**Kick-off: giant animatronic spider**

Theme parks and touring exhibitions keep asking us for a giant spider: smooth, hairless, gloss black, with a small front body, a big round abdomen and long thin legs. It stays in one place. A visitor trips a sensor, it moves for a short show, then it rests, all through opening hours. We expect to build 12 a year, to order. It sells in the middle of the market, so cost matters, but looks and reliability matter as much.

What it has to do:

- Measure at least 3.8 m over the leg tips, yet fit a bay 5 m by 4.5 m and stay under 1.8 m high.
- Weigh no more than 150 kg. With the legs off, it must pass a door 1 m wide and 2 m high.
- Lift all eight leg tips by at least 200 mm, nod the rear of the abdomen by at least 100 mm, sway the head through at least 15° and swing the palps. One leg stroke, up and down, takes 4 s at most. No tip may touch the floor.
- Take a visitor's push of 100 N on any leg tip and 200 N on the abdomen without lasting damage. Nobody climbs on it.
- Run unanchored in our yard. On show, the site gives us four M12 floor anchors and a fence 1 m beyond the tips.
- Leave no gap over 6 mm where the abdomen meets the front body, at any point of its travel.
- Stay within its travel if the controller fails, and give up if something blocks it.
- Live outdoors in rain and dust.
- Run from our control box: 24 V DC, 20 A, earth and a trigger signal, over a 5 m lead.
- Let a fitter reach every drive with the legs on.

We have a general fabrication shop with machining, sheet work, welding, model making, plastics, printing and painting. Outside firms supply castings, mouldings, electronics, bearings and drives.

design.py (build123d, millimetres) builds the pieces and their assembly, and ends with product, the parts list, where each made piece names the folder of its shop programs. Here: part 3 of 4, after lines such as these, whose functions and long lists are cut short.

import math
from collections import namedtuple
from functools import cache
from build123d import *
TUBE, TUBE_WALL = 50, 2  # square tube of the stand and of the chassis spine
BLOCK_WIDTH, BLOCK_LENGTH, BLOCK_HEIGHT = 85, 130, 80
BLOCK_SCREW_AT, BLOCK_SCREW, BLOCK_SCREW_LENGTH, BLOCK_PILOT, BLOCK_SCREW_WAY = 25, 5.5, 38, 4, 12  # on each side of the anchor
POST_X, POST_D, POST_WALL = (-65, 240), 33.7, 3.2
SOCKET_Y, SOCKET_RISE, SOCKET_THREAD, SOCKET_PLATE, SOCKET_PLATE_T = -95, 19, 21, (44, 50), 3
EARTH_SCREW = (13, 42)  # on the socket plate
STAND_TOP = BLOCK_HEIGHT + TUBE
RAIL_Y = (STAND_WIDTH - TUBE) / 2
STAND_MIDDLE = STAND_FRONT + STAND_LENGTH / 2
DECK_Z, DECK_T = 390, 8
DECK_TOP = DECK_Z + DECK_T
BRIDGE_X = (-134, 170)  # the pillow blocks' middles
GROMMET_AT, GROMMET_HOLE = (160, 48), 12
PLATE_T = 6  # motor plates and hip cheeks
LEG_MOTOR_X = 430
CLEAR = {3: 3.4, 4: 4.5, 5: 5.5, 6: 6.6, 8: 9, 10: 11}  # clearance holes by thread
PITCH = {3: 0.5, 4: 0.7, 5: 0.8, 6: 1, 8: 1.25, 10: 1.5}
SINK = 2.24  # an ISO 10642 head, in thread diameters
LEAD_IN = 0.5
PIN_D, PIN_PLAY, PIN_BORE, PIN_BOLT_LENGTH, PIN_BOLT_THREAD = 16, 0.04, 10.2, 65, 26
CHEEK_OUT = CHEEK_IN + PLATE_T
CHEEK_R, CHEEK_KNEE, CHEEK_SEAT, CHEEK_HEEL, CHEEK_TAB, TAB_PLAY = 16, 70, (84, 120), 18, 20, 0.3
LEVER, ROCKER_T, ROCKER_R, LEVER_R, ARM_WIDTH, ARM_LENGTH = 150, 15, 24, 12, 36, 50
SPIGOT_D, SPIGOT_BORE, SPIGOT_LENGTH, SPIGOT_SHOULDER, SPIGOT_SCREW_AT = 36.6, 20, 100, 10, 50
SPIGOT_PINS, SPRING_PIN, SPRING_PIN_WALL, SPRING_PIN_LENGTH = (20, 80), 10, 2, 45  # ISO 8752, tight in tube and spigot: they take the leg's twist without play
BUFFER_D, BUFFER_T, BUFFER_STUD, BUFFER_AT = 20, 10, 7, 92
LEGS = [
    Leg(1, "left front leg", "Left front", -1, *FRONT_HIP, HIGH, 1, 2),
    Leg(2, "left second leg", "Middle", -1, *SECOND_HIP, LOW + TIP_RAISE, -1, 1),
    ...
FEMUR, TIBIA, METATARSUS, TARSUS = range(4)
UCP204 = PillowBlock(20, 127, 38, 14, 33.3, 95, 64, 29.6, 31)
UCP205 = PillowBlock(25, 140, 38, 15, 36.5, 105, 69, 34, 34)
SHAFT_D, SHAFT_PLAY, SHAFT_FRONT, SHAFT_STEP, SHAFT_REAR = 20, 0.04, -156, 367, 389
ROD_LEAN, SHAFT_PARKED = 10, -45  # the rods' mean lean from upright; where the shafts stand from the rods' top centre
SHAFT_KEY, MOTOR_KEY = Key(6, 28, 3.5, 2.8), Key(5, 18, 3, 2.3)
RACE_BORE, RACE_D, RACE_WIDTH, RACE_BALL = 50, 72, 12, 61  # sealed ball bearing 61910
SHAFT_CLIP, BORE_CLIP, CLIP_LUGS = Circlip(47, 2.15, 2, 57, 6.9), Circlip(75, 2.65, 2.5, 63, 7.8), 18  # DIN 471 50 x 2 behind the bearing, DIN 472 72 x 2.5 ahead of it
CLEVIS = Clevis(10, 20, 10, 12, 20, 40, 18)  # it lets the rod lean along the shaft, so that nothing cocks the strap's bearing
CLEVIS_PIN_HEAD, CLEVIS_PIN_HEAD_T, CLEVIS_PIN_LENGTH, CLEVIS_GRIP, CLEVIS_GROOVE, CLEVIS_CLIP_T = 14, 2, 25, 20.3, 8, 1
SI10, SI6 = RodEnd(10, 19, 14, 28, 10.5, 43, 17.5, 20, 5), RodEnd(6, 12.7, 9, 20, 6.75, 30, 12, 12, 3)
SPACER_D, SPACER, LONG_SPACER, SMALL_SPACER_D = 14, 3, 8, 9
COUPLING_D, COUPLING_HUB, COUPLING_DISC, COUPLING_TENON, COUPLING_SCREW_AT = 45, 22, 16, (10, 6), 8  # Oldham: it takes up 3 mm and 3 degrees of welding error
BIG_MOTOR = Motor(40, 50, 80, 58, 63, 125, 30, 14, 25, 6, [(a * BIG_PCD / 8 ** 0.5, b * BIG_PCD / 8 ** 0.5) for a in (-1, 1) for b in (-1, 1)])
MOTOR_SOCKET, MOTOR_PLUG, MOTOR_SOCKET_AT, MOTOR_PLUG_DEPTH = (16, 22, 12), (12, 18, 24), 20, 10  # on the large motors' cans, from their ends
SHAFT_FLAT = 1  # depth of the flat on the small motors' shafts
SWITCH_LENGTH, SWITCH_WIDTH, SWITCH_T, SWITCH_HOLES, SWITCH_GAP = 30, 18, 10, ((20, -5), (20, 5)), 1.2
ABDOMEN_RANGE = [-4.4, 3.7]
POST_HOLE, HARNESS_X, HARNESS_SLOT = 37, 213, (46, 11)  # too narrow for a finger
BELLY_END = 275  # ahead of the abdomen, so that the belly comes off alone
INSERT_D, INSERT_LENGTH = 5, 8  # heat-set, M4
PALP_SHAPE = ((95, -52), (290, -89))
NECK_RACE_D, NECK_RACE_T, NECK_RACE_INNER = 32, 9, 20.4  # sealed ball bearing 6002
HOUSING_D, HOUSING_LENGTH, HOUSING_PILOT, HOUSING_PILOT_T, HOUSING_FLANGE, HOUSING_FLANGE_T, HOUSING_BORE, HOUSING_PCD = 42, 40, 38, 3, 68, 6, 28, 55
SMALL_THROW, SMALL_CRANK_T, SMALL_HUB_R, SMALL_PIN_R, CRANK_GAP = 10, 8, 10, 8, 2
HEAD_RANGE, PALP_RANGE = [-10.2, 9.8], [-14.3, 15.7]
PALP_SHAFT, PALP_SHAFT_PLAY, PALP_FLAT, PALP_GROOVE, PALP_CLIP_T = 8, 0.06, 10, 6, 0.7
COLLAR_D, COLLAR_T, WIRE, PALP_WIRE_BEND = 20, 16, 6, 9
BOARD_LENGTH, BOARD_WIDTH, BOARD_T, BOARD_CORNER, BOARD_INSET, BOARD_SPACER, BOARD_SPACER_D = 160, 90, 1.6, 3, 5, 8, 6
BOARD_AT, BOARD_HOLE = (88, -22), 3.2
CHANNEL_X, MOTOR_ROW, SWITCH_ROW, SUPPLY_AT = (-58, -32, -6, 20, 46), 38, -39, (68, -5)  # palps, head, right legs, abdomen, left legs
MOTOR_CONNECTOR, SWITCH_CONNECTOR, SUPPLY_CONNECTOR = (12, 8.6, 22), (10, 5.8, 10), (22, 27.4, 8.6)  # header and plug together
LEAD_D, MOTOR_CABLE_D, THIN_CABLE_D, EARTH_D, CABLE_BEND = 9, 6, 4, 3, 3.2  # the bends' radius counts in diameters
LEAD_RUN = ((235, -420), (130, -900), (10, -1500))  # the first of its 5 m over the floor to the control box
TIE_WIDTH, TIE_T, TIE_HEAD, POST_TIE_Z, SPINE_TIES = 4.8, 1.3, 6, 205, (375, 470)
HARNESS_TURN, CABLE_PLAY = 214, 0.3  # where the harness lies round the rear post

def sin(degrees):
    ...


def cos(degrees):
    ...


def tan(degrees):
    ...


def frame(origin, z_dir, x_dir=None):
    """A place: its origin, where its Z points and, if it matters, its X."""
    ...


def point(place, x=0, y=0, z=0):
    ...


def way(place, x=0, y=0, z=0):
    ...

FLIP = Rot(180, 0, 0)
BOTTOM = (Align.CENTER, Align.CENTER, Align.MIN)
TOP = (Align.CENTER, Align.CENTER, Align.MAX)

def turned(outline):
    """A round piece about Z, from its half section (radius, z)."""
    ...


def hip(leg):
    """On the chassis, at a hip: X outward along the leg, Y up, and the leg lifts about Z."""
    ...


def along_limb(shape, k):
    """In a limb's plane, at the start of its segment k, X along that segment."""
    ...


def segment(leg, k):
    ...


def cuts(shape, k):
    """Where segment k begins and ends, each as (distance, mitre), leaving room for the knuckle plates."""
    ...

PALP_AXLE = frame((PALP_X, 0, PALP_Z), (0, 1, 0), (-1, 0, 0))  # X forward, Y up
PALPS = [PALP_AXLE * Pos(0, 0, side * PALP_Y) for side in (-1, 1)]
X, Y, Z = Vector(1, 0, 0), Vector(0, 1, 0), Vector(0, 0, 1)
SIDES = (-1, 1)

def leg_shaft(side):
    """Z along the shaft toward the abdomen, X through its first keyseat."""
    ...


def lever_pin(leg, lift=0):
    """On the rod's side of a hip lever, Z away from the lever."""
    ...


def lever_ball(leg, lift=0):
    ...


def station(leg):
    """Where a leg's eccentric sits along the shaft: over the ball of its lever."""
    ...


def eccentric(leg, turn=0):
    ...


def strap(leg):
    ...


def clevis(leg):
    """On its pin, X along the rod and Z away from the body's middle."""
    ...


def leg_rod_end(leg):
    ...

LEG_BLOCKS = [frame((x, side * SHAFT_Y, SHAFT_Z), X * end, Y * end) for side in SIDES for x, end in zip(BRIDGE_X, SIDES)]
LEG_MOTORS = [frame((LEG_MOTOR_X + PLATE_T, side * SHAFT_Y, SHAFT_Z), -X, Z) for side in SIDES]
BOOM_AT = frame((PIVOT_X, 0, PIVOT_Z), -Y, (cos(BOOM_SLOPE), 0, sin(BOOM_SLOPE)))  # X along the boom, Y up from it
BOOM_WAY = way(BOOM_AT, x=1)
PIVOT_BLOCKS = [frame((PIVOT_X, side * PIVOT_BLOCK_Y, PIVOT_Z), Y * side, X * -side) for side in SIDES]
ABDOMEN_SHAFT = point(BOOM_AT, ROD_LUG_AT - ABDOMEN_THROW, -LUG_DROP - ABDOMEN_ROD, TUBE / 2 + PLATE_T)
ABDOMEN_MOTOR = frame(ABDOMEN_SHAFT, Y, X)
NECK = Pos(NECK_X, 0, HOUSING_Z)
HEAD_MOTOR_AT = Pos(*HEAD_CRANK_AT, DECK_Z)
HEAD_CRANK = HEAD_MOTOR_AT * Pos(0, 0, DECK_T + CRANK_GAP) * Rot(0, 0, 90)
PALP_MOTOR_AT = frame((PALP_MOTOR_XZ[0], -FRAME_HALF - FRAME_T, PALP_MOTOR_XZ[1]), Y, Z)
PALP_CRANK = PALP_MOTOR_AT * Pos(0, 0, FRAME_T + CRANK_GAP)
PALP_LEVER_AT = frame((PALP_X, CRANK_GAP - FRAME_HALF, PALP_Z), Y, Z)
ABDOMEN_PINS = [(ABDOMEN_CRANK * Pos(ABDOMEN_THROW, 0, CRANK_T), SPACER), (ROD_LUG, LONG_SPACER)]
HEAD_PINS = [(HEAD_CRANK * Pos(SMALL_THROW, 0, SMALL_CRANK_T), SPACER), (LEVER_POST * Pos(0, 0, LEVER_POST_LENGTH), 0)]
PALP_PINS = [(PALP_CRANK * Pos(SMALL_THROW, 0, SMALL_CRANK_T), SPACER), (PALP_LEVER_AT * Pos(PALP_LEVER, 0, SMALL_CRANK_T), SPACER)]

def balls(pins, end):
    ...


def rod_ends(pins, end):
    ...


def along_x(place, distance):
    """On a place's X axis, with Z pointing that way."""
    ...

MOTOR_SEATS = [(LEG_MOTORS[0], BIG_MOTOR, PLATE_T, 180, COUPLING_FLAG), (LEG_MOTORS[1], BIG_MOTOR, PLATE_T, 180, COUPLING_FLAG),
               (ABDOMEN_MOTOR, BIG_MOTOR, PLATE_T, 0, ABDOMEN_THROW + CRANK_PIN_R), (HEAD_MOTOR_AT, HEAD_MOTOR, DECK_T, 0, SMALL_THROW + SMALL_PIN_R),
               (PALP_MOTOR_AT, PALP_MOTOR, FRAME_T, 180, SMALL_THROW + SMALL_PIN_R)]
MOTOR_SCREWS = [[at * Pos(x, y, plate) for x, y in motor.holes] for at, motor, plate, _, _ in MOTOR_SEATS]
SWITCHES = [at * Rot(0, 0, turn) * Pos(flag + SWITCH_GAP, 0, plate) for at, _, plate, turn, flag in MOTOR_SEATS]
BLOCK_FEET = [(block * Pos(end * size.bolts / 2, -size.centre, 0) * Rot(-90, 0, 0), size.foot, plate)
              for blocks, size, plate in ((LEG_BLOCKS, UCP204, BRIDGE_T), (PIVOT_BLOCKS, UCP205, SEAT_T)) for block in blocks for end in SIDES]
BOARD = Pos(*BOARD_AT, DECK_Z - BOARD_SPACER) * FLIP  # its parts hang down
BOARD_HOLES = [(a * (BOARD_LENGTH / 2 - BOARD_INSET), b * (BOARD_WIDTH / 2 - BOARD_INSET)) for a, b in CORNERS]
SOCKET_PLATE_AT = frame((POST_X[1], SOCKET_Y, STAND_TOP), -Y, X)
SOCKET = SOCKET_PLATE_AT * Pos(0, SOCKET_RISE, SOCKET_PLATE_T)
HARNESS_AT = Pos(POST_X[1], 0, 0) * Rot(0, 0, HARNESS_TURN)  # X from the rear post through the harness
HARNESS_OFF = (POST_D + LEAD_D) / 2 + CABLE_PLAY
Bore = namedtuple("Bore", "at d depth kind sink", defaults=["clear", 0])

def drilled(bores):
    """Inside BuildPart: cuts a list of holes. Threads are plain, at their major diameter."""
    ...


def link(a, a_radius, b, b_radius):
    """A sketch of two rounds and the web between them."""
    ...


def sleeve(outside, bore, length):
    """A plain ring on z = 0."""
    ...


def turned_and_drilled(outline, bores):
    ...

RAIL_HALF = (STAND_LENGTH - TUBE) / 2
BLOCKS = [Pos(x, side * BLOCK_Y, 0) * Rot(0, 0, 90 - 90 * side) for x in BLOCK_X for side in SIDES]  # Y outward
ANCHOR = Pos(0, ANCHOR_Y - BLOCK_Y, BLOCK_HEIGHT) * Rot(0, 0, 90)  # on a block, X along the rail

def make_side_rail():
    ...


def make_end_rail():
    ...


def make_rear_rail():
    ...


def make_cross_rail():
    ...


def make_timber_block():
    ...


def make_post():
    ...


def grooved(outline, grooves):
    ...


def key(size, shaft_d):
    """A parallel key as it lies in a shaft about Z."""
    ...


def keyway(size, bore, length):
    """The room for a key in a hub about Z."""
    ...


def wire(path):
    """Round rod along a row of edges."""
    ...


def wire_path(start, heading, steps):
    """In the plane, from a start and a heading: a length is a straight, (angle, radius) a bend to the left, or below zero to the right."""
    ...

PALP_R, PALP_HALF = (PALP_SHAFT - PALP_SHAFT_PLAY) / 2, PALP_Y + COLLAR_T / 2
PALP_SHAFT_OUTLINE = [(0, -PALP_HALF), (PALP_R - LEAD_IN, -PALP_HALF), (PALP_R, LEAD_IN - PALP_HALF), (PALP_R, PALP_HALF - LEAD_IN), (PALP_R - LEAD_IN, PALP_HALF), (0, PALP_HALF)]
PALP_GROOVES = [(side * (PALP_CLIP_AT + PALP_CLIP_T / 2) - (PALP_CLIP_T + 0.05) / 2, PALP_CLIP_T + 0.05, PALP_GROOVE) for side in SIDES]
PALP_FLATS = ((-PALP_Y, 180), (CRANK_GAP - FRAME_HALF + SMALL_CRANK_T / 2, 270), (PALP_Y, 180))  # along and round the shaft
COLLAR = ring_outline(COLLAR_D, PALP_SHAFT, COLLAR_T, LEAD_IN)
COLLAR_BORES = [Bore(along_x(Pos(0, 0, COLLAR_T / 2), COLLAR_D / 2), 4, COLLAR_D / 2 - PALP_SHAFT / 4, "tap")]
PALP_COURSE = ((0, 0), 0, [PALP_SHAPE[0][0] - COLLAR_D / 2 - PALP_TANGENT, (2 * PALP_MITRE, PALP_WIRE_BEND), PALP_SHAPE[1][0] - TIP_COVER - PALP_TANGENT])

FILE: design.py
def make_palp_shaft():
    with BuildPart() as shaft:
        add(grooved(PALP_SHAFT_OUTLINE, PALP_GROOVES))
        with Locations(*[Rot(0, 0, turn) * Pos(PALP_SHAFT / 2 - SHAFT_FLAT, 0, at) for at, turn in PALP_FLATS]):  # for the set screws
            Box(PALP_SHAFT, PALP_SHAFT, PALP_FLAT, align=(Align.MIN, Align.CENTER, Align.CENTER), mode=Mode.SUBTRACT)
    return shaft.part


def make_palp_collar():
    return turned_and_drilled(COLLAR, COLLAR_BORES)


def make_palp_wire():
    """Soft rod: pulled by hand, it bends before the small gearbox is harmed, and is bent back."""
    return wire(wire_path(*PALP_COURSE))


def make_motion_board():
    with BuildPart() as board:
        with BuildSketch():
            RectangleRounded(BOARD_LENGTH, BOARD_WIDTH, BOARD_CORNER)
            with Locations(*BOARD_HOLES):
                Circle(BOARD_HOLE / 2, mode=Mode.SUBTRACT)
        extrude(amount=BOARD_T)
    return board.part


# ================================================================ bought parts, drawn simply to their catalogue sizes
HEXAGON = {5: 8, 6: 10, 8: 13, 10: 16}  # across flats
CAP_HEAD, PAN_HEAD = {4: 7, 5: 8.5, 6: 10}, {3: (5.6, 2.4), 4.2: (8, 3.5), 5.5: (10.4, 4.5), 8: (14, 4.4)}
NUT_T, WASHER_D, WASHER_T = 11.4, 20, 2  # M10; the nuts have a nylon insert
WELD_NUT, WELD_NUT_T = 17, 8  # DIN 928 M10
CLIP_D = {CLEVIS_GROOVE: 16, PALP_GROOVE: 12}
RUNNING = 0.05  # between the two parts of a bought unit


def screw(d, length, head):
    """Its origin lies under the head; a countersunk or set screw's lies in its top."""
    with BuildPart() as piece:
        Cylinder(d / 2, length, align=TOP)
        chamfer(piece.edges().sort_by(Axis.Z)[0], 0.1 * d if d < 6 else 0.6)
        if head == "hexagon":
            with BuildSketch():
                RegularPolygon(HEXAGON[d] / 2, 6, major_radius=False)
            extrude(amount=0.64 * d)
        elif head == "cap":
            Cylinder(CAP_HEAD[d] / 2, d, align=BOTTOM)
        elif head == "pan":
            Cylinder(PAN_HEAD[d][0] / 2, PAN_HEAD[d][1], align=BOTTOM)
            fillet(piece.edges().sort_by(Axis.Z)[-1], 0.6 * PAN_HEAD[d][1])
        elif head == "countersunk":
            Cone(d / 2, SINK * d / 2, (SINK - 1) * d / 2, align=TOP)
        if head not in ("hexagon", "rod"):
            with BuildSketch(Plane.XY.offset(piece.part.bounding_box().max.Z)):
                RegularPolygon(d / 4, 6, major_radius=False)
            extrude(amount=-0.35 * d, mode=Mode.SUBTRACT)
    return piece.part


def nut(d, height):
    with BuildPart() as piece:
        with BuildSketch():
            RegularPolygon(HEXAGON.get(d, d + 6) / 2, 6, major_radius=False)
            Circle(d / 2, mode=Mode.SUBTRACT)
        extrude(amount=height)
    return piece.part


def clip(groove, thickness):
    """An E-clip, open toward +X."""
    with BuildPart() as piece:
        add(sleeve(CLIP_D[groove], groove, thickness))
        Box(CLIP_D[groove], 0.87 * groove, 2 * thickness, align=(Align.MIN, Align.CENTER, Align.CENTER), mode=Mode.SUBTRACT)
    return piece.part


def circlip(size):
    """Its gap, between the lugs for the pliers, lies toward -X."""
    tips = size.groove + math.copysign(2 * size.lug, size.edge - size.groove)
    with BuildPart() as piece:
        add(sleeve(max(size.groove, tips), min(size.groove, tips), size.thickness))
        Box(RACE_D, CLIP_LUGS, RACE_WIDTH, align=(Align.MAX, Align.CENTER, Align.CENTER), mode=Mode.INTERSECT)
        add(sleeve(max(size.groove, size.edge), min(size.groove, size.edge), size.thickness))
        Box(RACE_D, 2 * size.thickness, RACE_WIDTH, align=(Align.MAX, Align.CENTER, Align.CENTER), mode=Mode.SUBTRACT)
    return piece.part


def make_weld_nut():
    with BuildPart() as piece:
        Box(WELD_NUT, WELD_NUT, WELD_NUT_T, align=BOTTOM)
        Hole(10 / 2)
    return piece.part


def make_spring_pin():
    with BuildPart() as pin:
        Cylinder(SPRING_PIN / 2, SPRING_PIN_LENGTH)
        chamfer(pin.edges().filter_by(GeomType.CIRCLE), 2 * LEAD_IN)
        Hole(SPRING_PIN / 2 - SPRING_PIN_WALL)
        Box(SPRING_PIN, SPRING_PIN_WALL / 2, SPRING_PIN_LENGTH, align=(Align.MIN, Align.CENTER, Align.CENTER), mode=Mode.SUBTRACT)
    return pin.part


def make_clevis():
    """About its pin, with the shank along X."""
    with BuildPart() as fork:
        with Locations((-CLEVIS.nose, 0, 0)):
            Box(CLEVIS.nose + CLEVIS.throat + CLEVIS.slot / 2, CLEVIS.size, CLEVIS.size, align=(Align.MIN, Align.CENTER, Align.CENTER))
        chamfer(fork.edges().filter_by(Axis.Z).group_by(Axis.X)[0], CLEVIS.size / 5)
        with Locations(along_x(Location(), CLEVIS.reach)):
            Cylinder(CLEVIS.shank / 2, CLEVIS.reach - CLEVIS.throat, align=TOP)
        Box(2 * CLEVIS.throat, CLEVIS.size, CLEVIS.slot, mode=Mode.SUBTRACT)
        Hole(CLEVIS.bore / 2)
        drilled([Bore(along_x(Location(), CLEVIS.reach), CLEVIS.bore, CLEVIS.reach - CLEVIS.throat)])
    return fork.part


def make_clevis_pin():
    """Its head stands on z = 0."""
    r, head = (CLEVIS.bore - RUNNING) / 2, CLEVIS_PIN_HEAD / 2
    outline = [(0, CLEVIS_PIN_HEAD_T), (head, CLEVIS_PIN_HEAD_T), (head, 0), (r, 0), (r, 1 - CLEVIS_PIN_LENGTH), (r - 1, -CLEVIS_PIN_LENGTH), (0, -CLEVIS_PIN_LENGTH)]
    return grooved(outline, [(-CLEVIS_GRIP - CLEVIS_CLIP_T - RUNNING, CLEVIS_CLIP_T + RUNNING, CLEVIS_GROOVE)])


def coupling_screw(radius=COUPLING_D / 2):
    """Over the keyway of a coupling's hub."""
    return along_x(Pos(0, 0, COUPLING_SCREW_AT), radius)


def make_coupling_hub():
    """Its tenon lies along X."""
    with BuildPart() as hub:
        Cylinder(COUPLING_D / 2, COUPLING_HUB + COUPLING_TENON[1], align=BOTTOM)
        with Locations(*[(0, side * (COUPLING_TENON[0] + COUPLING_D) / 2, COUPLING_HUB) for side in SIDES]):
            Box(COUPLING_D, COUPLING_D, COUPLING_HUB, align=BOTTOM, mode=Mode.SUBTRACT)
        Hole(BIG_MOTOR.shaft / 2)
        add(keyway(MOTOR_KEY, BIG_MOTOR.shaft, COUPLING_D), mode=Mode.SUBTRACT)
        drilled([Bore(coupling_screw(), 6, COUPLING_D / 2)])
    return hub.part


def make_coupling_disc():
    """A slot in each face, square to each other."""
    with BuildPart() as disc:
        Cylinder(COUPLING_D / 2, COUPLING_DISC, align=BOTTOM)
        with Locations(Location(), Pos(0, 0, COUPLING_DISC) * Rot(0, 0, 90)):
            Box(2 * COUPLING_D, COUPLING_TENON[0] + RUNNING, 2 * (COUPLING_TENON[1] + LEAD_IN), mode=Mode.SUBTRACT)
    return disc.part


def cable_tie(outline):
    """Drawn tight round what an outline gives for a growth of 0, with its head toward +X."""
    band = outline(TIE_T) - outline(0)
    with BuildPart() as tie:
        extrude(band, amount=TIE_WIDTH / 2, both=True)
        with Locations((band.bounding_box().max.X - TIE_T / 2, 0, 0)):
            Box(TIE_HEAD, TIE_HEAD, TIE_HEAD, align=(Align.MIN, Align.CENTER, Align.CENTER))
    return tie.part


def make_post_tie():
    return cable_tie(lambda grow: link((0, 0), POST_D / 2 + grow, (HARNESS_OFF, 0), LEAD_D / 2 + CABLE_PLAY + grow))


def make_spine_tie():
    return cable_tie(lambda grow: RectangleRounded(TUBE + 2 * (MOTOR_CABLE_D + 2 * CABLE_PLAY + grow), TUBE + 2 * grow, TUBE_WALL + grow))


def ball_ring(d, width, bore):
    with BuildPart() as ring:
        Sphere(d / 2)
        Box(d, d, width, mode=Mode.INTERSECT)
        Hole(bore / 2)
    return ring.part


def make_strap_bearing_outer():
    with BuildPart() as ring:
        Cylinder(RACE_D / 2, RACE_WIDTH)
        Sphere(RACE_BALL / 2 + RUNNING, mode=Mode.SUBTRACT)
    return ring.part


def connector(size):
    """A header with its keyed plug, standing on the board."""
    with BuildPart() as piece:
        Box(*size, align=BOTTOM)
        chamfer(piece.edges().group_by(Axis.Z)[-1], 1)
    return piece.part


def make_insert():
    return turned([(2, 0), (2, -INSERT_LENGTH), (INSERT_D / 2, -INSERT_LENGTH), (INSERT_D / 2, 0)])


def make_grommet():
    r = GROMMET_HOLE / 2
    return turned([(r - 2, -DECK_T - 1), (r - 1, -DECK_T - 1), (r + 0.2, -DECK_T), (r + 0.2, 0), (r + 2, 0), (r + 2, 1), (r - 2, 1)])


def rod_end(size):
    """The housing, about its ball, with the shank along X."""
    with BuildPart() as housing:
        Cylinder(size.head / 2, size.head_width)
        with Locations(along_x(Location(), size.head / 2 - 2)):
            Cone(size.head_width / 2 - 0.2, size.shank / 2, size.reach - size.head / 2 + 2, align=BOTTOM)
        Sphere(size.ball / 2 + RUNNING, mode=Mode.SUBTRACT)
        drilled([Bore(along_x(Location(), size.reach), size.bore, size.thread)])
    return housing.part


def pillow_race(size, grow=0.0):
    """The inner ring with the band of its balls."""
    short, band = 0.41 * size.ring_width, size.ring / 2 + 4 + grow
    return [(size.bore / 2, -short), (size.ring / 2 + grow, -short), (size.ring / 2 + grow, -4 - grow), (band, -4 - grow), (band, 4 + grow), (size.ring / 2 + grow, 4 + grow),
            (size.ring / 2 + grow, size.ring_width - short), (size.bore / 2, size.ring_width - short)]


def pillow_screw(size):
    """Where the inner ring's set screw ends, on the shaft."""
    return along_x(Pos(0, 0, 0.59 * size.ring_width - 4.5), size.bore / 2 - SHAFT_PLAY / 2)


def pillow_ring(size):
    with BuildPart() as ring:
        add(turned(pillow_race(size)))
        drilled([Bore(pillow_screw(size) * Pos(0, 0, 8), 6, 10)])
    return ring.part


def pillow_block(size):
    """The cast housing with the outer ring; the shaft lies along Z and the foot toward -Y."""
    with BuildPart() as block:
        with BuildSketch():
            Circle(size.housing / 2)
            with Locations((0, -size.centre)):
                Trapezoid(size.housing + 8, size.centre, 80, align=(Align.CENTER, Align.MIN))
        extrude(amount=10, both=True)
        with Locations((0, -size.centre, 0)):
            Box(size.length, size.foot, size.width, align=(Align.CENTER, Align.MIN, Align.CENTER))
        fillet(block.edges().filter_by(Axis.Y).filter_by(lambda e: abs(e.center().X) > size.bolts / 2), 8)
        with BuildSketch(Plane.XZ.offset(size.centre)):
            with GridLocations(size.bolts, 0, 2, 1):
                SlotOverall(17, 13)
        extrude(amount=-size.foot, mode=Mode.SUBTRACT)
        Cylinder(size.ring / 2 + RUNNING, size.width, mode=Mode.SUBTRACT)
        Cylinder(size.ring / 2 + 4 + RUNNING, 8 + 2 * RUNNING, mode=Mode.SUBTRACT)
    return block.part


def motor_journal(motor, grow=0.0):
    """What lies of the output shaft inside the gearbox."""
    r, wheel = motor.shaft / 2 + grow, motor.shaft / 2 + 2 + grow
    return [(0, 4 - motor.depth - grow), (wheel, 4 - motor.depth - grow), (wheel, grow - 3), (r, grow - 3), (r, 0), (0, 0)]


def motor_thread(motor):
    return 2 * motor.screw + 2


def can_axis(motor, hand):
    """Where the can meets the gearbox, Z along it."""
    return along_x(Pos(0, hand * motor.offset, -max(motor.depth, motor.can_d + 2) / 2), motor.nose)


def can_side(motor, hand, turn=0):
    """Where the leads leave the can, Z outward."""
    return can_axis(motor, hand) * Rot(0, 0, turn) * along_x(Pos(0, 0, motor.can_length - (MOTOR_SOCKET_AT if motor is BIG_MOTOR else 15)), motor.can_d / 2)


def plug_seat(hand):
    return can_side(BIG_MOTOR, hand) * Pos(0, 0, MOTOR_SOCKET[2] - MOTOR_PLUG_DEPTH)

def gearmotor(motor, hand=1):
    """Its face lies on z = 0 and its can along X."""
    with BuildPart() as unit:
        with BuildSketch():
            with Locations((-motor.tail, 0)):
                RectangleRounded(motor.tail + motor.nose, motor.width, motor.screw, align=(Align.MIN, Align.CENTER))
        extrude(amount=-motor.depth)
        with Locations(can_axis(motor, hand)):
            Cylinder(motor.can_d / 2, motor.can_length, align=BOTTOM)
            if motor.offset:
                Cylinder(motor.can_d / 3, motor.tail + motor.nose - motor.screw, align=TOP)  # the worm's barrel
        fillet(unit.edges().sort_by(Axis.X)[-1], motor.screw)
        if motor is BIG_MOTOR:
            with Locations(can_side(motor, hand)):
                Box(*MOTOR_SOCKET[:2], 2 * MOTOR_SOCKET[2])
            with Locations(plug_seat(hand)):
                Box(*MOTOR_PLUG, align=BOTTOM, mode=Mode.SUBTRACT)
        add(turned(motor_journal(motor, RUNNING)), mode=Mode.SUBTRACT)
        drilled([Bore(Pos(x, y, 0), motor.screw, motor_thread(motor)) for x, y in motor.holes])
    return unit.part


def motor_shaft(motor):
    """With its key, or its flat, toward +X."""
    with BuildPart() as shaft:
        add(turned(motor_journal(motor)))
        Cylinder((motor.shaft - SHAFT_PLAY) / 2, motor.shaft_length, align=BOTTOM)
        chamfer(shaft.edges().sort_by(Axis.Z)[-1], LEAD_IN)
        if motor is BIG_MOTOR:
            add(Pos(0, 0, motor.shaft_length - 1 - MOTOR_KEY.length / 2) * key(MOTOR_KEY, motor.shaft))
        else:
            with Locations((motor.shaft / 2 - SHAFT_FLAT, 0, motor.shaft_length - PALP_FLAT)):
                Box(motor.shaft, motor.shaft, PALP_FLAT, align=(Align.MIN, Align.CENTER, Align.MIN), mode=Mode.SUBTRACT)
    return shaft.part


def make_home_switch():
    with BuildPart() as switch:
        Box(SWITCH_LENGTH, SWITCH_WIDTH, SWITCH_T, align=(Align.MIN, Align.CENTER, Align.MIN))
        drilled([Bore(Pos(x, y, SWITCH_T), CLEAR[3], SWITCH_T) for x, y in SWITCH_HOLES])
    return switch.part


def make_buffer():
    return turned([(0, -BUFFER_STUD), (3, -BUFFER_STUD), (3, 0), (BUFFER_D / 2, 0), (BUFFER_D / 2, BUFFER_T - 1), (BUFFER_D / 2 - 1, BUFFER_T), (0, BUFFER_T)])


SOCKET_BACK, SOCKET_FLANGE_T, SOCKET_NOSE, PLUG_LENGTH = 16, 3, 10, 58


def make_socket():
    r = SOCKET_THREAD / 2
    return turned([(0, -SOCKET_BACK), (r, -SOCKET_BACK), (r, 0), (r + 3.5, 0), (r + 3.5, SOCKET_FLANGE_T), (r, SOCKET_FLANGE_T), (r, SOCKET_FLANGE_T + SOCKET_NOSE), (0, SOCKET_FLANGE_T + SOCKET_NOSE)])


def make_plug():
    r = SOCKET_THREAD / 2
    return turned([(0, SOCKET_NOSE), (r, SOCKET_NOSE), (r, 0), (r + 3.5, 0), (r + 3.5, 18), (r + 1, 20), (r + 1, 42), (r - 2, 46), (r - 3, PLUG_LENGTH), (0, PLUG_LENGTH)])


# ================================================================ the list of pieces
Copy = namedtuple("Copy", "name piece body place")
PIECES, FITTED = {}, []
CHASSIS, SHAFTS = "chassis", {-1: "left shaft", 1: "right shaft"}
GLOSS_BLACK, FRAME_GREY = "#101318 paint", "#8b9094 paint"
PAINTED_STEEL = {"material": "structural steel S355", "finish": FRAME_GREY}
KNUCKLE_STEEL = {"material": "structural steel S355", "finish": GLOSS_BLACK}
PAINTED_WIRE = {"material": "mild steel S235", "finish": FRAME_GREY}
ZINC_STEEL = {"material": "mild steel S235", "finish": "zinc steel"}
SHAFT_STEEL = {"material": "steel C45", "finish": "blackened steel"}
HARD_STEEL = {"material": "hardened shaft steel", "finish": "steel"}
BRONZE = {"material": "phosphor bronze", "finish": "bronze"}
ALUMINIUM = {"material": "aluminium 6061-T6", "finish": "aluminium"}
PINE = {"material": "pine", "finish": "pine"}
SKINNED_SPONGE = {"material": "foam", "finish": GLOSS_BLACK}
BARE_SPONGE = {"material": "foam", "finish": "black foam"}
PRINTED_SHELL = {"material": "PA12", "finish": GLOSS_BLACK}
RESIN = {"material": "resin", "finish": GLOSS_BLACK}
FORMED_SHELL = {"material": "ABS", "finish": GLOSS_BLACK}
LAMINATE = {"material": "FR4", "finish": "green plastic"}
BIG_DRIVE, HEAD_DRIVE, PALP_DRIVE = "worm gear motor 24 V 80 W 80:1", "worm gear motor 24 V 30 W 100:1", "worm gear motor 24 V 10 W 150:1"


def standard(name):
    return {"bought": name}


def unit(name, grams, material="steel", finish="zinc steel", threads=()):
    return {"bought": name, "grams": grams, "material": material, "finish": finish, **({"threads": list(threads)} if threads else {})}


def thread(at, d, length, male=False, pitch=None):
    """From a place, against its Z."""
    return {"male": male, "d": d, "pitch": pitch or PITCH[d], "from": triple(at.position), "to": triple(point(at, z=-length))}


def triple(vector):
    return [round(value, 4) + 0.0 for value in Vector(vector)]


def motor_unit(name, grams, motor):
    return unit(name, grams, "aluminium", "dark grey paint", [thread(Pos(x, y, 0), motor.screw, motor_thread(motor)) for x, y in motor.holes])


def rod_end_unit(size, grams, housing):
    return unit(f"rod end SI{size.bore} T/K", grams, threads=[thread(along_x(Location(), size.reach), size.bore, size.thread)] * housing)


def pillow_unit(size, grams, ring):
    return unit(f"pillow block ball bearing UCP20{size.bore // 5}", grams, *(("steel", "steel") if ring else ("cast iron", "#2c5f4a paint")),
                [thread(pillow_screw(size) * Pos(0, 0, (size.ring - size.bore) / 2), 6, (size.ring - size.bore) / 2)] * ring)


def copies(name, piece, kind, rows):
    """Enters a piece in the list, and places it once for each row of (body, place)."""
    PIECES[name] = kind if "bought" in kind else {"folder": name.lower().replace(" ", "_"), **kind}
    FITTED.extend(Copy(f"{name}-{k}", name, body, place) for k, (body, place) in enumerate(rows, 1))
    return [place * piece for _, place in rows]


def on(body, *places):
    return [(body, place) for place in places]


def fixed(*places):
    return on(CHASSIS, *places)


def lifted(places, z):
    return [place * Pos(0, 0, z) for place in places]


def on_legs(place, *shapes):
    return [(leg.name, place(leg)) for leg in LEGS if not shapes or leg.shape in shapes]


def on_segments(k, *shapes):
    return on_legs(lambda leg: segment(leg, k), *shapes)


def on_rods(place):
    return [(f"{leg.name} rod", place(leg)) for leg in LEGS]


def on_straps(offset):
    return [(f"{leg.name} strap", strap(leg) * offset) for leg in LEGS]


def on_clevises(offset):
    return on_rods(lambda leg: clevis(leg) * offset)


def on_eccentrics(offset):
    return [(SHAFTS[leg.side], eccentric(leg) * offset) for leg in LEGS]


def on_shafts(offset):
    return [(SHAFTS[side], leg_shaft(side) * offset) for side in SIDES]


def on_pins(bodies, pins, z=None):
    """At the two ends of a short push rod: on the faces under the spacers or, with z, that far beyond the spacers."""
    return [(body, face if z is None else face * Pos(0, 0, spacer + z)) for body, (face, spacer) in zip(bodies, pins)]


def through_hips(depth, turn=Location()):
    """On each hip's axis, that far from the bolt's head, Z away from it. The head lies on the cheek that a driver reaches, away from the body's middle."""
    return [hip(leg) * (Location() if way(hip(leg), z=1).Y * leg.side < 0 else FLIP) * Pos(0, 0, depth - CHEEK_OUT) * turn for leg in LEGS]


LONGEST_TIP = segment(LEGS[0], TARSUS) * Pos(cuts(LEGS[0].shape, TARSUS)[1][0], 0, 0)
BOTH_WAYS, RAIL_Z = (Location(), FLIP), BLOCK_HEIGHT + TUBE / 2
SHORT_TARSI = ("Right front", "Middle", "Rear")
LEG_RINGS = [(SHAFTS[side], block) for side, pair in zip(SIDES, (LEG_BLOCKS[:2], LEG_BLOCKS[2:])) for block in pair]
KEY_TOP = {size: d / 2 - size.seat + size.width for size, d in ((SHAFT_KEY, SHAFT_D), (MOTOR_KEY, BIG_MOTOR.shaft))}
FLAT_TOP = PALP_SHAFT / 2 - SHAFT_FLAT
ABDOMEN_LINK, HEAD_LINK, PALP_LINK = ("abdomen crank", "abdomen"), ("head crank", "head"), ("palp crank", "palps")
SMALL_CRANKS = [("head crank", HEAD_CRANK), ("palp crank", PALP_CRANK)]
PALP_COLLARS = [palp * Rot(0, 0, 90) * Pos(0, 0, -COLLAR_T / 2) for palp in PALPS]
PALP_SEGMENTS = [[palp * along_limb(PALP_SHAPE, k) for palp in PALPS] for k in (0, 1)]
EARTH_AT = SOCKET_PLATE_AT * Pos(*EARTH_SCREW, 0) * FLIP
SWITCH_BODIES = [CHASSIS] * 4 + ["head"]
BLOCK_SCREWS = [block * ANCHOR * Pos(end * BLOCK_SCREW_AT, 0, TUBE_WALL) for block in BLOCKS for end in SIDES]
WELD_NUTS = [at * Pos(0, 0, -under) * FLIP for at, _, under in BLOCK_FEET] + through_hips(2 * CHEEK_OUT)
BOARD_POSTS = [BOARD * Pos(x, y, 0) for x, y in BOARD_HOLES]
MOTOR_PLUGS, SWITCH_PLUGS = [[BOARD * Pos(x, row, BOARD_T) for x in CHANNEL_X] for row in (MOTOR_ROW, SWITCH_ROW)]
SUPPLY_PLUG = BOARD * Pos(SUPPLY_AT[0] + SUPPLY_CONNECTOR[0] / 2 - 2, SUPPLY_AT[1], BOARD_T)
CAN_PLUGS = [at * plug_seat(hand) for at, hand in zip((*LEG_MOTORS, ABDOMEN_MOTOR), (-1, 1, -1))]
NECK_RACES = [NECK * Pos(0, 0, z) for z in (0, HOUSING_LENGTH - NECK_RACE_T)]
MOTOR_SHAFTS = (on_shafts(Pos(0, 0, LEG_MOTOR_X + PLATE_T) * FLIP) + on("abdomen crank", frame(ABDOMEN_SHAFT, Y, -BOOM_WAY)))
RING_SCREWS = [(body, block * pillow_screw(size) * Pos(0, 0, 6)) for rows, size in ((LEG_RINGS, UCP204), (on("abdomen", *PIVOT_BLOCKS), UCP205)) for body, block in rows]
LOCK_NUTS = (on_clevises(along_x(Location(), CLEVIS.reach)) + on_rods(lambda leg: along_x(leg_rod_end(leg), SI10.reach))
             + on("abdomen rod", *[along_x(end, SI10.reach) for end in rod_ends(ABDOMEN_PINS, SI10)]))
SMALL_ENDS = on("head rod", *rod_ends(HEAD_PINS, SI6)) + on("palp rod", *rod_ends(PALP_PINS, SI6))
SMALL_SET_SCREWS = ([(body, along_x(hub * Rot(0, 0, 90) * Pos(0, 0, SMALL_CRANK_T / 2), FLAT_TOP + 6)) for body, hub in (*SMALL_CRANKS, ("palps", PALP_LEVER_AT))]
                    + on("palps", *[along_x(collar * Pos(0, 0, COLLAR_T / 2), FLAT_TOP + 6) for collar in PALP_COLLARS]))
STRAP_BEARING = "ball bearing 61910-2RS C3"
HIP_BOLT_UNIT = unit("hexagon bolt ISO 4014 M10x65, 10.9", 50, threads=[thread(Pos(0, 0, PIN_BOLT_THREAD - PIN_BOLT_LENGTH), 10, PIN_BOLT_THREAD, True)])
HIP_BUSH_UNIT = unit("flanged bush 16 x 20 x 16, oil-filled sintered bronze", 14, "sintered bronze", "bronze")
WELD_NUT_UNIT = unit("weld nut DIN 928 M10", 12, finish=FRAME_GREY, threads=[thread(Pos(0, 0, WELD_NUT_T), 10, WELD_NUT_T)])
SPRING_PIN_UNIT = unit("spring pin ISO 8752 10x45", 17, "spring steel", "blackened steel")
CLEVIS_UNIT = unit("clevis DIN 71752 G10x20", 74, threads=[thread(along_x(Location(), CLEVIS.reach), CLEVIS.bore, CLEVIS.reach - CLEVIS.throat)])
COUPLING_HUB_UNIT = unit("hub of Oldham coupling 45, 30 N m, bore 14 with keyway", 88, "aluminium", "aluminium", [thread(coupling_screw(), 6, (COUPLING_D - BIG_MOTOR.shaft) / 2 - MOTOR_KEY.way)])
COUPLING_DISC_UNIT = unit("disc of Oldham coupling 45, 30 N m", 28, "acetal (POM)", "black plastic")
SOCKET_UNIT = unit("panel socket SP21, 4 poles, 30 A, IP68", 20, "PA6", "black plastic",
                   [thread(Location(), SOCKET_THREAD, SOCKET_BACK, True, 1), thread(Pos(0, 0, SOCKET_FLANGE_T + SOCKET_NOSE), SOCKET_THREAD, SOCKET_NOSE, True, 1)])
SOCKET_NUT_UNIT = unit("panel nut M21 x 1", 3, "PA6", "black plastic", [thread(Pos(0, 0, 4), SOCKET_THREAD, 4, pitch=1)])
PLUG_UNIT = unit("cable plug SP21, 4 poles, 30 A, IP68", 30, "PA6", "black plastic", [thread(Pos(0, 0, SOCKET_NOSE), SOCKET_THREAD, SOCKET_NOSE, pitch=1)])
BUFFER_UNIT = unit("rubber buffer 20 x 10 with M6 stud", 10, "rubber", "black rubber", [thread(Location(), 6, BUFFER_STUD, True)])
TIE_UNIT = unit("cable tie 4.8, weatherproof", 1.5, "PA6", "black plastic")
BOARD_SPACER_UNIT = unit("nylon spacer 6 x 3.2 x 8", 0.2, "PA6", "white plastic")
SWITCH_UNIT = unit("inductive proximity switch 24 V NPN, 4 mm", 25, "PBT", "yellow plastic")


def circlip_unit(name, grams):
    return {**unit(name, grams, "spring steel", "blackened steel"), "flexible": True}


def on_rod_pins(z):
    return on_legs(lambda leg: lever_pin(leg) * Pos(0, 0, SPACER + z)) + on_pins(ABDOMEN_LINK, ABDOMEN_PINS, z)


def on_small_pins(z):
    return on_pins(HEAD_LINK, HEAD_PINS, z) + on_pins(PALP_LINK, PALP_PINS, z)


# ================================================================ how it moves
def leg_range(leg):
    """The least and the greatest lift, from the pose as drawn, that a turn of the shaft gives."""
    length, lifts = (lever_ball(leg).position - eccentric(leg).position).length, []
    for turn in range(0, 360, 5):
        centre, lift = eccentric(leg, turn).position, 0.0
        for _ in range(4):
            lift -= math.degrees(((lever_ball(leg, lift).position - centre).length - length) / LEVER)
        lifts.append(lift)
    return [math.floor(10 * min(lifts)) / 10, math.ceil(10 * max(lifts)) / 10]


def joint(name, kind, parent, body, place, **words):
    return {"name": name, "type": kind, "on": parent, "moves": body, "at": triple(place.position), "axis": triple(way(place, z=1)), **words}


def ball_loop(rod, body, place):
    return {"between": [rod, body], "type": "ball", "at": triple(place.position), "axis": triple(way(place, z=1))}


def joints():
    rows = [joint(f"{body} turn", "hinge", CHASSIS, body, leg_shaft(side) * Pos(0, 0, BRIDGE_X[1])) for side, body in SHAFTS.items()]
    for leg in LEGS:
        rows += [joint(f"{leg.name} lift", "hinge", CHASSIS, leg.name, hip(leg), range=leg_range(leg)),
                 joint(f"{leg.name} strap turn", "hinge", SHAFTS[leg.side], f"{leg.name} strap", strap(leg)),
                 joint(f"{leg.name} rod lean", "hinge", f"{leg.name} strap", f"{leg.name} rod", clevis(leg))]
    return rows + [
        joint("abdomen crank turn", "hinge", CHASSIS, "abdomen crank", ABDOMEN_MOTOR),
        joint("abdomen lift", "hinge", CHASSIS, "abdomen", BOOM_AT, range=ABDOMEN_RANGE),
        joint("abdomen rod swing", "ball", "abdomen crank", "abdomen rod", balls(ABDOMEN_PINS, SI10)[0]),
        joint("head crank turn", "hinge", CHASSIS, "head crank", HEAD_MOTOR_AT),
        joint("head sway", "hinge", CHASSIS, "head", NECK * Pos(0, 0, HOUSING_LENGTH / 2), range=HEAD_RANGE),
        joint("head rod swing", "ball", "head crank", "head rod", balls(HEAD_PINS, SI6)[0]),
        joint("palp crank turn", "hinge", "head", "palp crank", PALP_MOTOR_AT),
        joint("palp swing", "hinge", "head", "palps", PALP_AXLE, range=PALP_RANGE),
        joint("palp rod swing", "ball", "palp crank", "palp rod", balls(PALP_PINS, SI6)[0]),
    ]


def loops():
    return [*[ball_loop(f"{leg.name} rod", leg.name, lever_ball(leg)) for leg in LEGS],
            ball_loop("abdomen rod", "abdomen", balls(ABDOMEN_PINS, SI10)[1]),
            ball_loop("head rod", "head", balls(HEAD_PINS, SI6)[1]), ball_loop("palp rod", "palps", balls(PALP_PINS, SI6)[1])]


# ================================================================ the lead
def cable(d, corners, on_head=0, finish="black rubber"):
    """Straight runs between corners, which are bent round. The last few corners ride on the head."""
    corners = [Vector(corner) for corner in corners]
    runs = [(b - a).normalized() for a, b in zip(corners, corners[1:])]
    bodies = [CHASSIS] * (len(corners) - on_head) + ["head"] * on_head
    rows = [(bodies[0], corners[0], runs[0])]
    for body, corner, before, after in zip(bodies[1:], corners[1:], runs, runs[1:]):
        tangent = CABLE_BEND * d * tan(before.get_angle(after) / 2)
        rows += [(body, corner - before * tangent, before), (body, corner + after * tangent, after)]
    return {"d": d, "finish": finish, "through": [[body, triple(at), triple(ahead)] for body, at, ahead in [*rows, (bodies[-1], corners[-1], runs[-1])]]}


def leaving(place, start, run):
    """The end of a cable on a place's Z axis, and its first corner."""
    return [point(place, z=start), point(place, z=start + run)]


def cables():
    motor = [leaving(plug, MOTOR_CONNECTOR[2], 27) for plug in MOTOR_PLUGS]
    switch = [leaving(plug, SWITCH_CONNECTOR[2], 22) for plug in SWITCH_PLUGS]
    sensed = [leaving(along_x(at * Pos(0, 0, SWITCH_T / 2), 0), SWITCH_LENGTH, 20)[::-1] for at in SWITCHES]
    cans = [leaving(plug, MOTOR_PLUG[2], 23)[::-1] for plug in CAN_PLUGS]
    cans += [leaving(at * can_side(size, 1, turn), 0, 23)[::-1] for (at, size, *_), turn in zip(MOTOR_SEATS[3:], (0, 90))]
    supply = leaving(along_x(SUPPLY_PLUG * Pos(0, 0, SUPPLY_CONNECTOR[2] / 2), 0), SUPPLY_CONNECTOR[0] / 2, 36)
    thick, thin = [(TUBE + d) / 2 + CABLE_PLAY for d in (MOTOR_CABLE_D, THIN_CABLE_D)]  # along the spine's sides, under its ties
    return [
        cable(LEAD_D, [*leaving(SOCKET, SOCKET_FLANGE_T + PLUG_LENGTH, 170), *[(x, y, LEAD_D / 2) for x, y in LEAD_RUN]]),
        cable(LEAD_D, [*leaving(SOCKET * FLIP, SOCKET_BACK, 12), *[point(HARNESS_AT, HARNESS_OFF, 0, z) for z in (160, 270)], (HARNESS_X, -17, 315), *supply[::-1]]),
        cable(EARTH_D, [*leaving(SOCKET * Pos(-7, 4, 0) * FLIP, SOCKET_BACK, 14), (231, -68, 175), *leaving(along_x(EARTH_AT * Pos(0, 0, EARTH_D / 2) * Rot(0, 0, 180), 0), 5, 17)[::-1]],
              finish="#9acd32 plastic"),
        cable(THIN_CABLE_D, [*motor[0], (-90, -42, 345), (-179, -50, 355), (-179, -52, 470), (-172, -60, 545), *cans[4]], on_head=2),
        cable(THIN_CABLE_D, [*switch[0], (-30, -32, 348), (-179, -42, 364), (-179, -43, 470), (-192, -38, 510), (-218, -34, 470), *sensed[4]], on_head=3),
        cable(THIN_CABLE_D, [*motor[1], *cans[3]]),
        cable(THIN_CABLE_D, [*switch[1], (80, 26, 346), (*GROMMET_AT, 346), (*GROMMET_AT, 416), *sensed[3]]),
        cable(MOTOR_CABLE_D, [*motor[2], (172, 62, 340), (222, 74, 362), (222, 80, 412), (310, thick, 412), (490, thick, 412), (549, 110, 440), *cans[1]]),
        cable(THIN_CABLE_D, [*switch[2], (110, 6, 348), (175, 16, 352), (238, 71, 366), (238, 71, 418), (315, thin, 418), (395, thin, 418), (425, 80, 425), *sensed[1]]),
        cable(MOTOR_CABLE_D, [*motor[3], (170, -50, 336), (236, -74, 366), (236, -76, 419), (320, -thick, 419), (490, -thick, 419), (560, -50, 419), (762, -144, 430), *cans[2]]),
        cable(THIN_CABLE_D, [*switch[3], (165, 30, 350), (250, 71, 368), (250, 72, 406), (325, thin, 406), (650, thin, 406), (693, 40, 415), (693, 40, 462), (693, -20, 462), *sensed[2]]),
        cable(MOTOR_CABLE_D, [*motor[4], (175, -68, 345), (220, -74, 362), (220, -84, 412), (310, -thick, 412), (490, -thick, 412), (549, -110, 440), *cans[0]]),
        cable(THIN_CABLE_D, [*switch[4], (185, -42, 350), (252, -71, 370), (252, -72, 406), (325, -thin, 406), (395, -thin, 406), (425, -80, 406), *sensed[0]]),
    ]


# ================================================================ what is joined, and in what order
def each(*pieces, body=None):
    return [copy for piece in pieces for copy in FITTED if copy.piece == piece and body in (None, copy.body)]


def ending(words, body=None):
    """The copies whose piece's name ends so."""
    return [copy for copy in FITTED if copy.piece.lower().endswith(words) and body in (None, copy.body)]


def joined(these, those, how):
    """Pair by pair, or all of these to one of those."""
    return [[a.name, b.name, how] for a, b in zip(these, those * len(these) if len(those) == 1 else those, strict=True)]


def twice(rows):
    return [row for row in rows for _ in SIDES]


def large_motors():
    """Left legs, right legs, abdomen."""
    left_legs, abdomen = each("Left hand motor")
    return [left_legs, *each("Right hand motor"), abdomen]


def joins():
    # The abdomen's shell screws are the exception: thread-locker would crack its ABS, so they are bedded in neutral silicone
    deck, spine, rails, cheeks = each("Deck"), each("Spine"), each("Side rail"), each("Cheek")
    rows = joined(twice(rails), each("End rail", "Rear rail") * 2, "weld") + joined(rails, each("Cross rail"), "weld")
    rows += joined(each("Post"), each("End rail", "Cross rail"), "weld") + joined(each("Post flange"), each("Post"), "weld")
    rows += joined(each("Socket plate"), each("Cross rail"), "weld") + joined(each("Cheek", "Spine", "Bridge"), deck, "weld")
    rows += joined(each("Pivot seat", "Leg motor plate", "Abdomen motor plate", "Stop post"), spine, "weld")
    nutted = [min(cheeks, key=lambda cheek: (cheek.place.position - at.position).length) for at in WELD_NUTS[len(BLOCK_FEET):]]
    rows += joined(each("Weld nut"), twice(each("Bridge") * 2 + each("Pivot seat") * 2) + nutted, "weld")
    rows += joined(each("Hip pad"), cheeks, "glue") + joined(ending("connector"), each("Motion board"), "solder") + joined(each("Grommet"), deck, "press")
    rows += joined(each("Strap bearing inner"), each("Eccentric"), "press") + joined(each("Strap bearing outer"), each("Strap"), "press")
    rows += joined(each("Motor plug"), large_motors(), "press")
    for leg in LEGS:
        hub, spigot, tubes = each("Hub", body=leg.name), each("Spigot", body=leg.name), ending("tube", leg.name)
        rows += joined(hub + spigot, ending("rocker", leg.name), "weld") + joined(each("Hip bush", body=leg.name), hub, "press")
        rows += joined(each("Femur pin", body=leg.name), spigot, "press") + joined(ending("plate", leg.name) * 2, tubes[:-1] + tubes[1:], "weld")
        for half in "ab":
            rows += joined(ending(f"sponge {half}", leg.name), [tubes[FEMUR], tubes[TIBIA], *tubes[TIBIA:]], "glue")
            rows += joined(ending(f"cover {half}", leg.name), spigot, "glue")
    rows += joined([*each("Pivot shaft", "Lug"), each("Boom flange")[0]], each("Boom"), "weld")
    rows += joined([each("Boom flange")[1], *ending(" stay")], each("Cage spine"), "weld") + joined(ending(" stay"), each("Keel"), "weld")
    for trim in ("spinneret half", "waist collar", "waist guard"):
        rows += joined(ending(trim), ending("abdomen shell"), "glue")
    tops = ending("carapace")
    rows += joined(each("Insert"), tops * 2, "press") + joined(tops[::2], tops[1::2], "glue") + joined(each("Neck collar"), tops[::2], "glue")
    rows += joined(each("Post tie"), each("Post")[1:], "tie") + joined(each("Spine tie"), spine, "tie")
    rows += joined(each("Neck bearing outer"), each("Neck housing"), "press") + joined(each("Neck pin", "Lever post"), each("Head frame"), "weld")
    rows += joined(each("Palp bush"), each("Head frame"), "press") + joined(each("Palp wire"), each("Palp collar"), "weld")
    rows += joined(each("Large eye", "Small eye"), each("Head crown"), "glue") + joined(each("Fang"), each("Head jaw"), "glue")
    return rows + joined(ending("sponge a", "palps") + ending("sponge b", "palps"), each("Palp wire") * 4, "glue")


def names(rows):
    return [row if isinstance(row, str) else row.name for row in rows]


def first(*rows):
    return [{"put": names(rows)}]


def put(rows, source, travel):
    """One step for each copy, all from the same side."""
    return [{"put": names([row]), "from": triple(source), "travel": travel} for row in rows]


def axial(rows, travel, x=0, y=0, z=0):
    """One step for each copy, from a side of its own."""
    return [step for row in rows for step in put([row], way(row.place, x, y, z), travel)]


def paired(these, those, source, travel):
    """The two parts of each bought unit go in together."""
    return [{"put": names(pair), "from": triple(source(pair[0])), "travel": travel} for pair in zip(these, those, strict=True)]


def led(rows, *moves):
    return [{"put": names(rows), "path": [triple(move) for move in moves]}]


def group(name, steps):
    return [{"group": name, "steps": steps}]


def outward(copy):
    return Y if copy.place.position.Y > 0 else -Y


def stand_steps():
    steps = first(each("Side rail")[0]) + put(each("End rail", "Rear rail", "Cross rail") + each("Side rail")[1:], Y, 80) + put(each("Post", "Post flange", "Socket plate"), Z, 40)
    return (first(*each("Timber block")) + group("stand", steps) + put(["@stand"], Z, 100) + axial(each("Block screw"), 100, z=1) + put(each("Socket"), -Y, 30)
            + put(each("Socket nut", "Earth lug", "Earth screw"), Y, 30) + put(each("Earth nut", "Plug"), -Y, 20))


def chassis_steps():
    steps = (first(*each("Deck")) + put(each("Cheek"), -Z, 20) + put(each("Spine", "Bridge", "Pivot seat", "Leg motor plate"), Z, 80)
             + put(each("Stop post"), Z, 20) + put(each("Abdomen motor plate"), -Y, 20) + axial(each("Weld nut"), 12, z=1))
    steps = group("chassis", steps) + put(["@chassis"], Z, 100) + axial(each("Post bolt", "Buffer"), 25, z=1)
    steps += put(each("Grommet"), Z, 12) + group("board", first(*each("Motion board")) + axial(ending("connector"), 10, z=1))
    return steps + put([*each("Board spacer"), "@board", *each("Board screw")], -Z, 25)


def bolted_down(blocks):
    """Washer and bolt at both feet of the pillow blocks of these numbers."""
    feet = slice(2 * blocks.start, 2 * blocks.stop)
    return put(each("Foot washer")[feet] + each("Foot bolt")[feet], Z, 40)


def boom_steps():
    steps = first(*each("Boom")) + put(each("Pivot shaft"), Y, 120) + axial(each("Boom flange")[:1], 20, z=1) + axial(each("Lug"), 30, y=-1)
    steps += paired(each("Pivot block"), each("Pivot ring"), outward, 50) + axial(each("Ring screw", body="abdomen"), 10, z=1)
    return group("boom", steps) + put(["@boom"], Z, 200) + bolted_down(range(4, 6))


def push_rod_steps(body, rod_piece, end_piece, ball_rows):
    """A threaded rod with its two lock nuts and rod ends."""
    ends, nuts = each(end_piece, body=body), ending("lock nut", body)
    steps = first(*each(rod_piece)) + axial(nuts, 30, z=-1) + paired(ends, ball_rows, lambda end: way(end.place, x=-1), 30)
    return group(body, steps)


def shaft_steps(side):
    """Keys and eccentrics go on from the front, the rearmost first."""
    body, legs, steps = SHAFTS[side], [leg for leg in LEGS if leg.side == side], []
    for leg in legs:
        k = leg.number - 1
        inner = (first(each("Strap")[k]) + paired([each("Strap bearing outer")[k]], [each("Strap bearing inner")[k]], lambda _: -X, 30)
                 + put([each("Strap clip")[k], each("Eccentric")[k]], -X, 30) + put([each("Eccentric clip")[k]], X, 15))
        steps += group(f"{leg.name} strap", inner)
    inner = first(*each(body.capitalize()))
    for leg in legs[::-1]:
        k = leg.number - 1
        inner += axial([each("Shaft key")[k]], 10, x=1) + put([f"@{leg.name} strap"], -X, station(leg) - SHAFT_FRONT + 30) + axial([each("Eccentric screw")[k]], 30, z=1)
    k = SIDES.index(side)
    inner += paired(each("Shaft block")[2 * k:2 * k + 2], each("Shaft ring", body=body), lambda block: way(block.place, z=1), 260)
    inner += axial(each("Ring screw", body=body), 10, z=1) + axial(each("Coupling key", body=body), 10, x=1)
    near, far = each("Coupling hub", body=body)
    inner += put([near, *each("Coupling disc", body=body), far], X, 30) + axial(each("Coupling screw", body=body), 15, z=1)
    return steps + group(body, inner) + put([f"@{body}"], Z * cos(ROD_LEAN) - Y * side * sin(ROD_LEAN), 220) + bolted_down(range(2 * k, 2 * k + 2))


def hip_steps(leg):
    """The rod is bolted to the rocker on the bench. Both rise into place together, the hub between the cheeks and the clevis over the strap's tail."""
    k, name, rod = leg.number - 1, f"{leg.name} rocker", f"{leg.name} rod"
    steps = first(*each("Leg rod", body=rod)) + axial(each("Lock nut", body=rod), 60, z=-1) + axial(each("Clevis", body=rod), 20, x=-1)
    steps = group(rod, steps + paired(each("Rod end", body=rod), each("Rod end ball", body=leg.name), lambda end: way(end.place, x=-1), 30))
    inner = first(*ending("rocker", leg.name)) + axial(each("Hub", "Spigot", body=leg.name), 30, z=1) + axial(each("Hip bush", body=leg.name), 20, z=-1)
    inner += axial([each("Hip pin")[k]], 45, z=1) + put([*each("Spacer", body=leg.name), f"@{rod}"], way(lever_pin(leg), z=1), 20) + axial(each("Rod bolt", body=leg.name), 31, z=1)
    both_forks = way(hip(leg), z=1).cross(way(clevis(leg), z=1)).normalized()
    both_forks *= math.copysign(2 * CHEEK_R, -both_forks.Z)
    steps += group(name, inner) + led([f"@{name}"], both_forks, way(clevis(leg), x=100) - both_forks, -Z * 65, way(hip(leg), x=200))
    steps += axial([each("Hip bolt")[k], each("Clevis pin")[k]], 66, z=1) + axial([each("Clevis clip")[k]], 15, x=-1)
    return steps + axial(each("Hip pad")[2 * k:2 * k + 2], 30, x=1)


def motor_steps(k, case, shaft):
    """Motor k with its screws, and its home switch."""
    screws = [copy for copy in ending("motor screw") if any((copy.place.position - at.position).length < 1 for at in MOTOR_SCREWS[k])]
    return (paired([case], [shaft], lambda copy: way(copy.place, z=-1), 30) + axial(screws, 18, z=1) + axial([each("Home switch")[k]], 5, z=1)
            + axial(each("Switch screw")[2 * k:2 * k + 2], 15, z=1))


def drive_steps():
    steps = [step for k, unit_parts in enumerate(zip(large_motors(), each("Motor shaft"))) for step in motor_steps(k, *unit_parts)]
    steps += axial(each("Motor plug", "Flag screw"), 17, z=1) + put(each("Abdomen crank"), Y, 20) + axial(each("Crank screw"), 15, z=1)
    steps += push_rod_steps("abdomen rod", "Abdomen rod", "Rod end", [*each("Rod end ball", body="abdomen crank"), *each("Rod end ball", body="abdomen")])
    steps += put(each("Spacer", body="abdomen crank"), Y, 10) + put(each("Long spacer"), -Y, 10) + put(["@abdomen rod"], BOOM_WAY, 40)
    return steps + axial(each("Rod bolt", body="abdomen crank") + each("Lug bolt"), 37, z=1)


def head_steps():
    lower, upper = paired(each("Neck bearing outer"), each("Neck bearing inner"), lambda ring: Z if ring.place.position.Z > DECK_TOP else -Z, 15)
    steps = first(*each("Neck housing")) + [lower] + put(each("Bearing spacer"), Z, 40) + [upper]
    steps = group("neck", steps) + put(["@neck"], Z, 20) + put(each("Housing screw"), Z, 50)
    inner = first(*each("Head frame")) + put(each("Neck pin", "Lever post"), -Z, 10) + axial(each("Palp bush"), 10, z=-1)
    inner += motor_steps(4, *each("Palp motor", "Palp motor shaft")) + put(each("Small crank", body="palp crank"), Y, 12) + put(each("Palp lever"), Z, 30)
    inner += put(each("Palp shaft"), Y, 2 * PALP_HALF) + put(each("Palp clip"), -X, 15) + axial([each("Small set screw")[k] for k in (1, 2)], 10, z=1)
    inner = push_rod_steps("palp rod", "Palp rod", "Small rod end", each("Small ball")[2:]) + group("head", inner + put([*each("Small spacer")[1:], "@palp rod"], Y, 20)
                                                                                                   + put(each("Small rod screw")[2:], Y, 22))
    steps += inner + put(["@head"], Z, 80) + put(each("Neck washer", "Neck nut"), -Z, 20)
    steps += motor_steps(3, *each("Head motor", "Head motor shaft")) + put(each("Small crank", body="head crank"), Z, 12) + axial(each("Small set screw")[:1], 10, z=1)
    steps += put(each("Small spacer")[:1], Z, 10) + push_rod_steps("head rod", "Head rod", "Small rod end", each("Small ball")[:2]) + led(["@head rod"], -Y * 18, -X * 330)
    return steps + axial(each("Small rod screw")[:2], 22, z=1)


def leg_steps(leg):
    tubes, plates, name = ending("tube", leg.name), ending("plate", leg.name), f"{leg.name} core"
    steps = first(tubes[FEMUR])
    for knuckle_plate, tube in zip(plates, tubes[1:]):
        steps += put([knuckle_plate, tube], way(knuckle_plate.place, z=1), 20)
    steps = group(name, steps) + put([f"@{name}"], way(tubes[FEMUR].place, x=1), SPIGOT_LENGTH + 10) + axial(each("Femur pin", "Femur screw", body=leg.name), 45, z=1)
    return steps + axial(ending("sponge a", leg.name), 50, z=1) + axial(ending("sponge b", leg.name), 50, z=-1)


def frame_steps():
    """The last things that stay on for good: hip covers, cable ties, and the abdomen's cage, which comes over the drives from the side."""
    steps = axial(each("Hip cover A"), 50, z=1) + axial(each("Hip cover B"), 50, z=-1) + [{"put": [tie.name], "in_place": "tied"} for tie in ending(" tie")]
    inner = first(*each("Cage spine")) + put(each("Boom flange")[1:], -BOOM_WAY, 20) + axial(ending(" stay"), 30, x=1) + put(each("Keel"), Y, 40)
    return steps + group("cage", inner) + led(["@cage"], BOOM_WAY * 5, Y * 250) + axial(each("Flange bolt"), 35, z=1) + put(each("Flange nut"), -BOOM_WAY, 20)


def skin_steps():
    """Each half of the carapace is glued up on the bench, and only screwed to the deck."""
    steps, tops, inserts = [], ending("carapace"), each("Insert")
    for k, (side, name) in enumerate(zip(SIDES, ("left carapace", "right carapace"))):
        front, rear = tops[2 * k:2 * k + 2]
        inner = first(front) + put([rear], X, 20) + axial([row for row in inserts if outward(row) == Y * side], 10, z=1)
        steps += group(name, inner) + led([f"@{name}"], (0, side * 2, 14), (0, side * 10, 20), (0, side * 14, 46), Z * 260)
    steps += put(each("Carapace screw", "Waist trough"), -Z, 100) + put([row for row in each("Belly screw") if row.place.position.X > BELLY_END], -Z, 40)
    steps += put(each("Neck collar"), -X, 150)
    steps += led(each("Head jaw"), -Z * 5, -X * 200) + put(each("Jaw screw"), Z, 20) + led(each("Head crown"), Z * 5, -X * 200) + put(each("Crown screw"), -Z, 80)
    steps += axial(each("Large eye", "Small eye", "Fang"), 12, z=1)
    for collar, rod, set_screw in zip(each("Palp collar"), each("Palp wire"), each("Small set screw")[3:]):
        steps += group(rod.name, first(collar) + axial([rod], 10, x=1)) + put([f"@{rod.name}"], outward(collar), 20) + axial([set_screw], 10, z=1)
    return steps + axial(ending("sponge a", "palps"), 20, z=1) + axial(ending("sponge b", "palps"), 20, z=-1)


def abdomen_steps():
    """Each shell takes its waist guard, collar and half of the spinneret on the bench, and is only screwed to the keel."""
    steps = []
    for k, (side, name) in enumerate(zip(SIDES, ("left flank", "right flank"))):
        inner = first(ending("abdomen shell")[k]) + put([ending("waist guard")[k], each("Waist collar")[k]], -Y * side, 200) + put([ending("spinneret half")[k]], -Z, 70)
        steps += group(name, inner) + led([f"@{name}"], Y * side * 25, (70, side * 30, 0), (40, side * 25, 100), (130, side * 70, 0), X * 1200)  # inside the rear leg, and over the motors
        steps += axial([row for row in each("Shell screw") if outward(row) == Y * side], 12, z=1)
    return steps


def cover_steps():
    """Last on, and so first off: the belly over board, fuses and rod ends; the lid over the leg shafts."""
    screws = [row for row in each("Belly screw") if row.place.position.X < BELLY_END]
    return put(ending("belly"), -Z, 100) + put(screws, -Z, 80) + put(each("Lid"), Z, 120) + axial(each("Lid screw"), 15, z=1)


def order():
    steps = stand_steps() + chassis_steps() + boom_steps() + shaft_steps(-1) + shaft_steps(1)
    steps += [step for leg in LEGS for step in hip_steps(leg)] + drive_steps() + head_steps()
    return steps + frame_steps() + [step for leg in LEGS for step in leg_steps(leg)] + skin_steps() + abdomen_steps() + cover_steps()


if __name__ == "__main__":
    assembly = Compound(children=[
        *copies("Timber block", make_timber_block(), PINE, fixed(*BLOCKS)),  # Timber block
        *copies("Side rail", make_side_rail(), PAINTED_STEEL, fixed(*[Pos(STAND_MIDDLE, side * RAIL_Y, RAIL_Z) * Rot(0, 0, 90 + 90 * side) for side in SIDES])),  # Side rail

        *copies("End rail", make_end_rail(), PAINTED_STEEL, fixed(Pos(STAND_MIDDLE - RAIL_HALF, 0, RAIL_Z) * Rot(0, 0, -90))),  # End rail
        *copies("Rear rail", make_rear_rail(), PAINTED_STEEL, fixed(Pos(STAND_MIDDLE + RAIL_HALF, 0, RAIL_Z) * Rot(0, 0, 90))),  # Rear rail
        *copies("Cross rail", make_cross_rail(), PAINTED_STEEL, fixed(Pos(POST_X[1], 0, RAIL_Z) * Rot(0, 0, 90))),  # Cross rail
        *copies("Post", make_post(), PAINTED_STEEL, fixed(*[Pos(x, 0, STAND_TOP) for x in POST_X])),  # Post
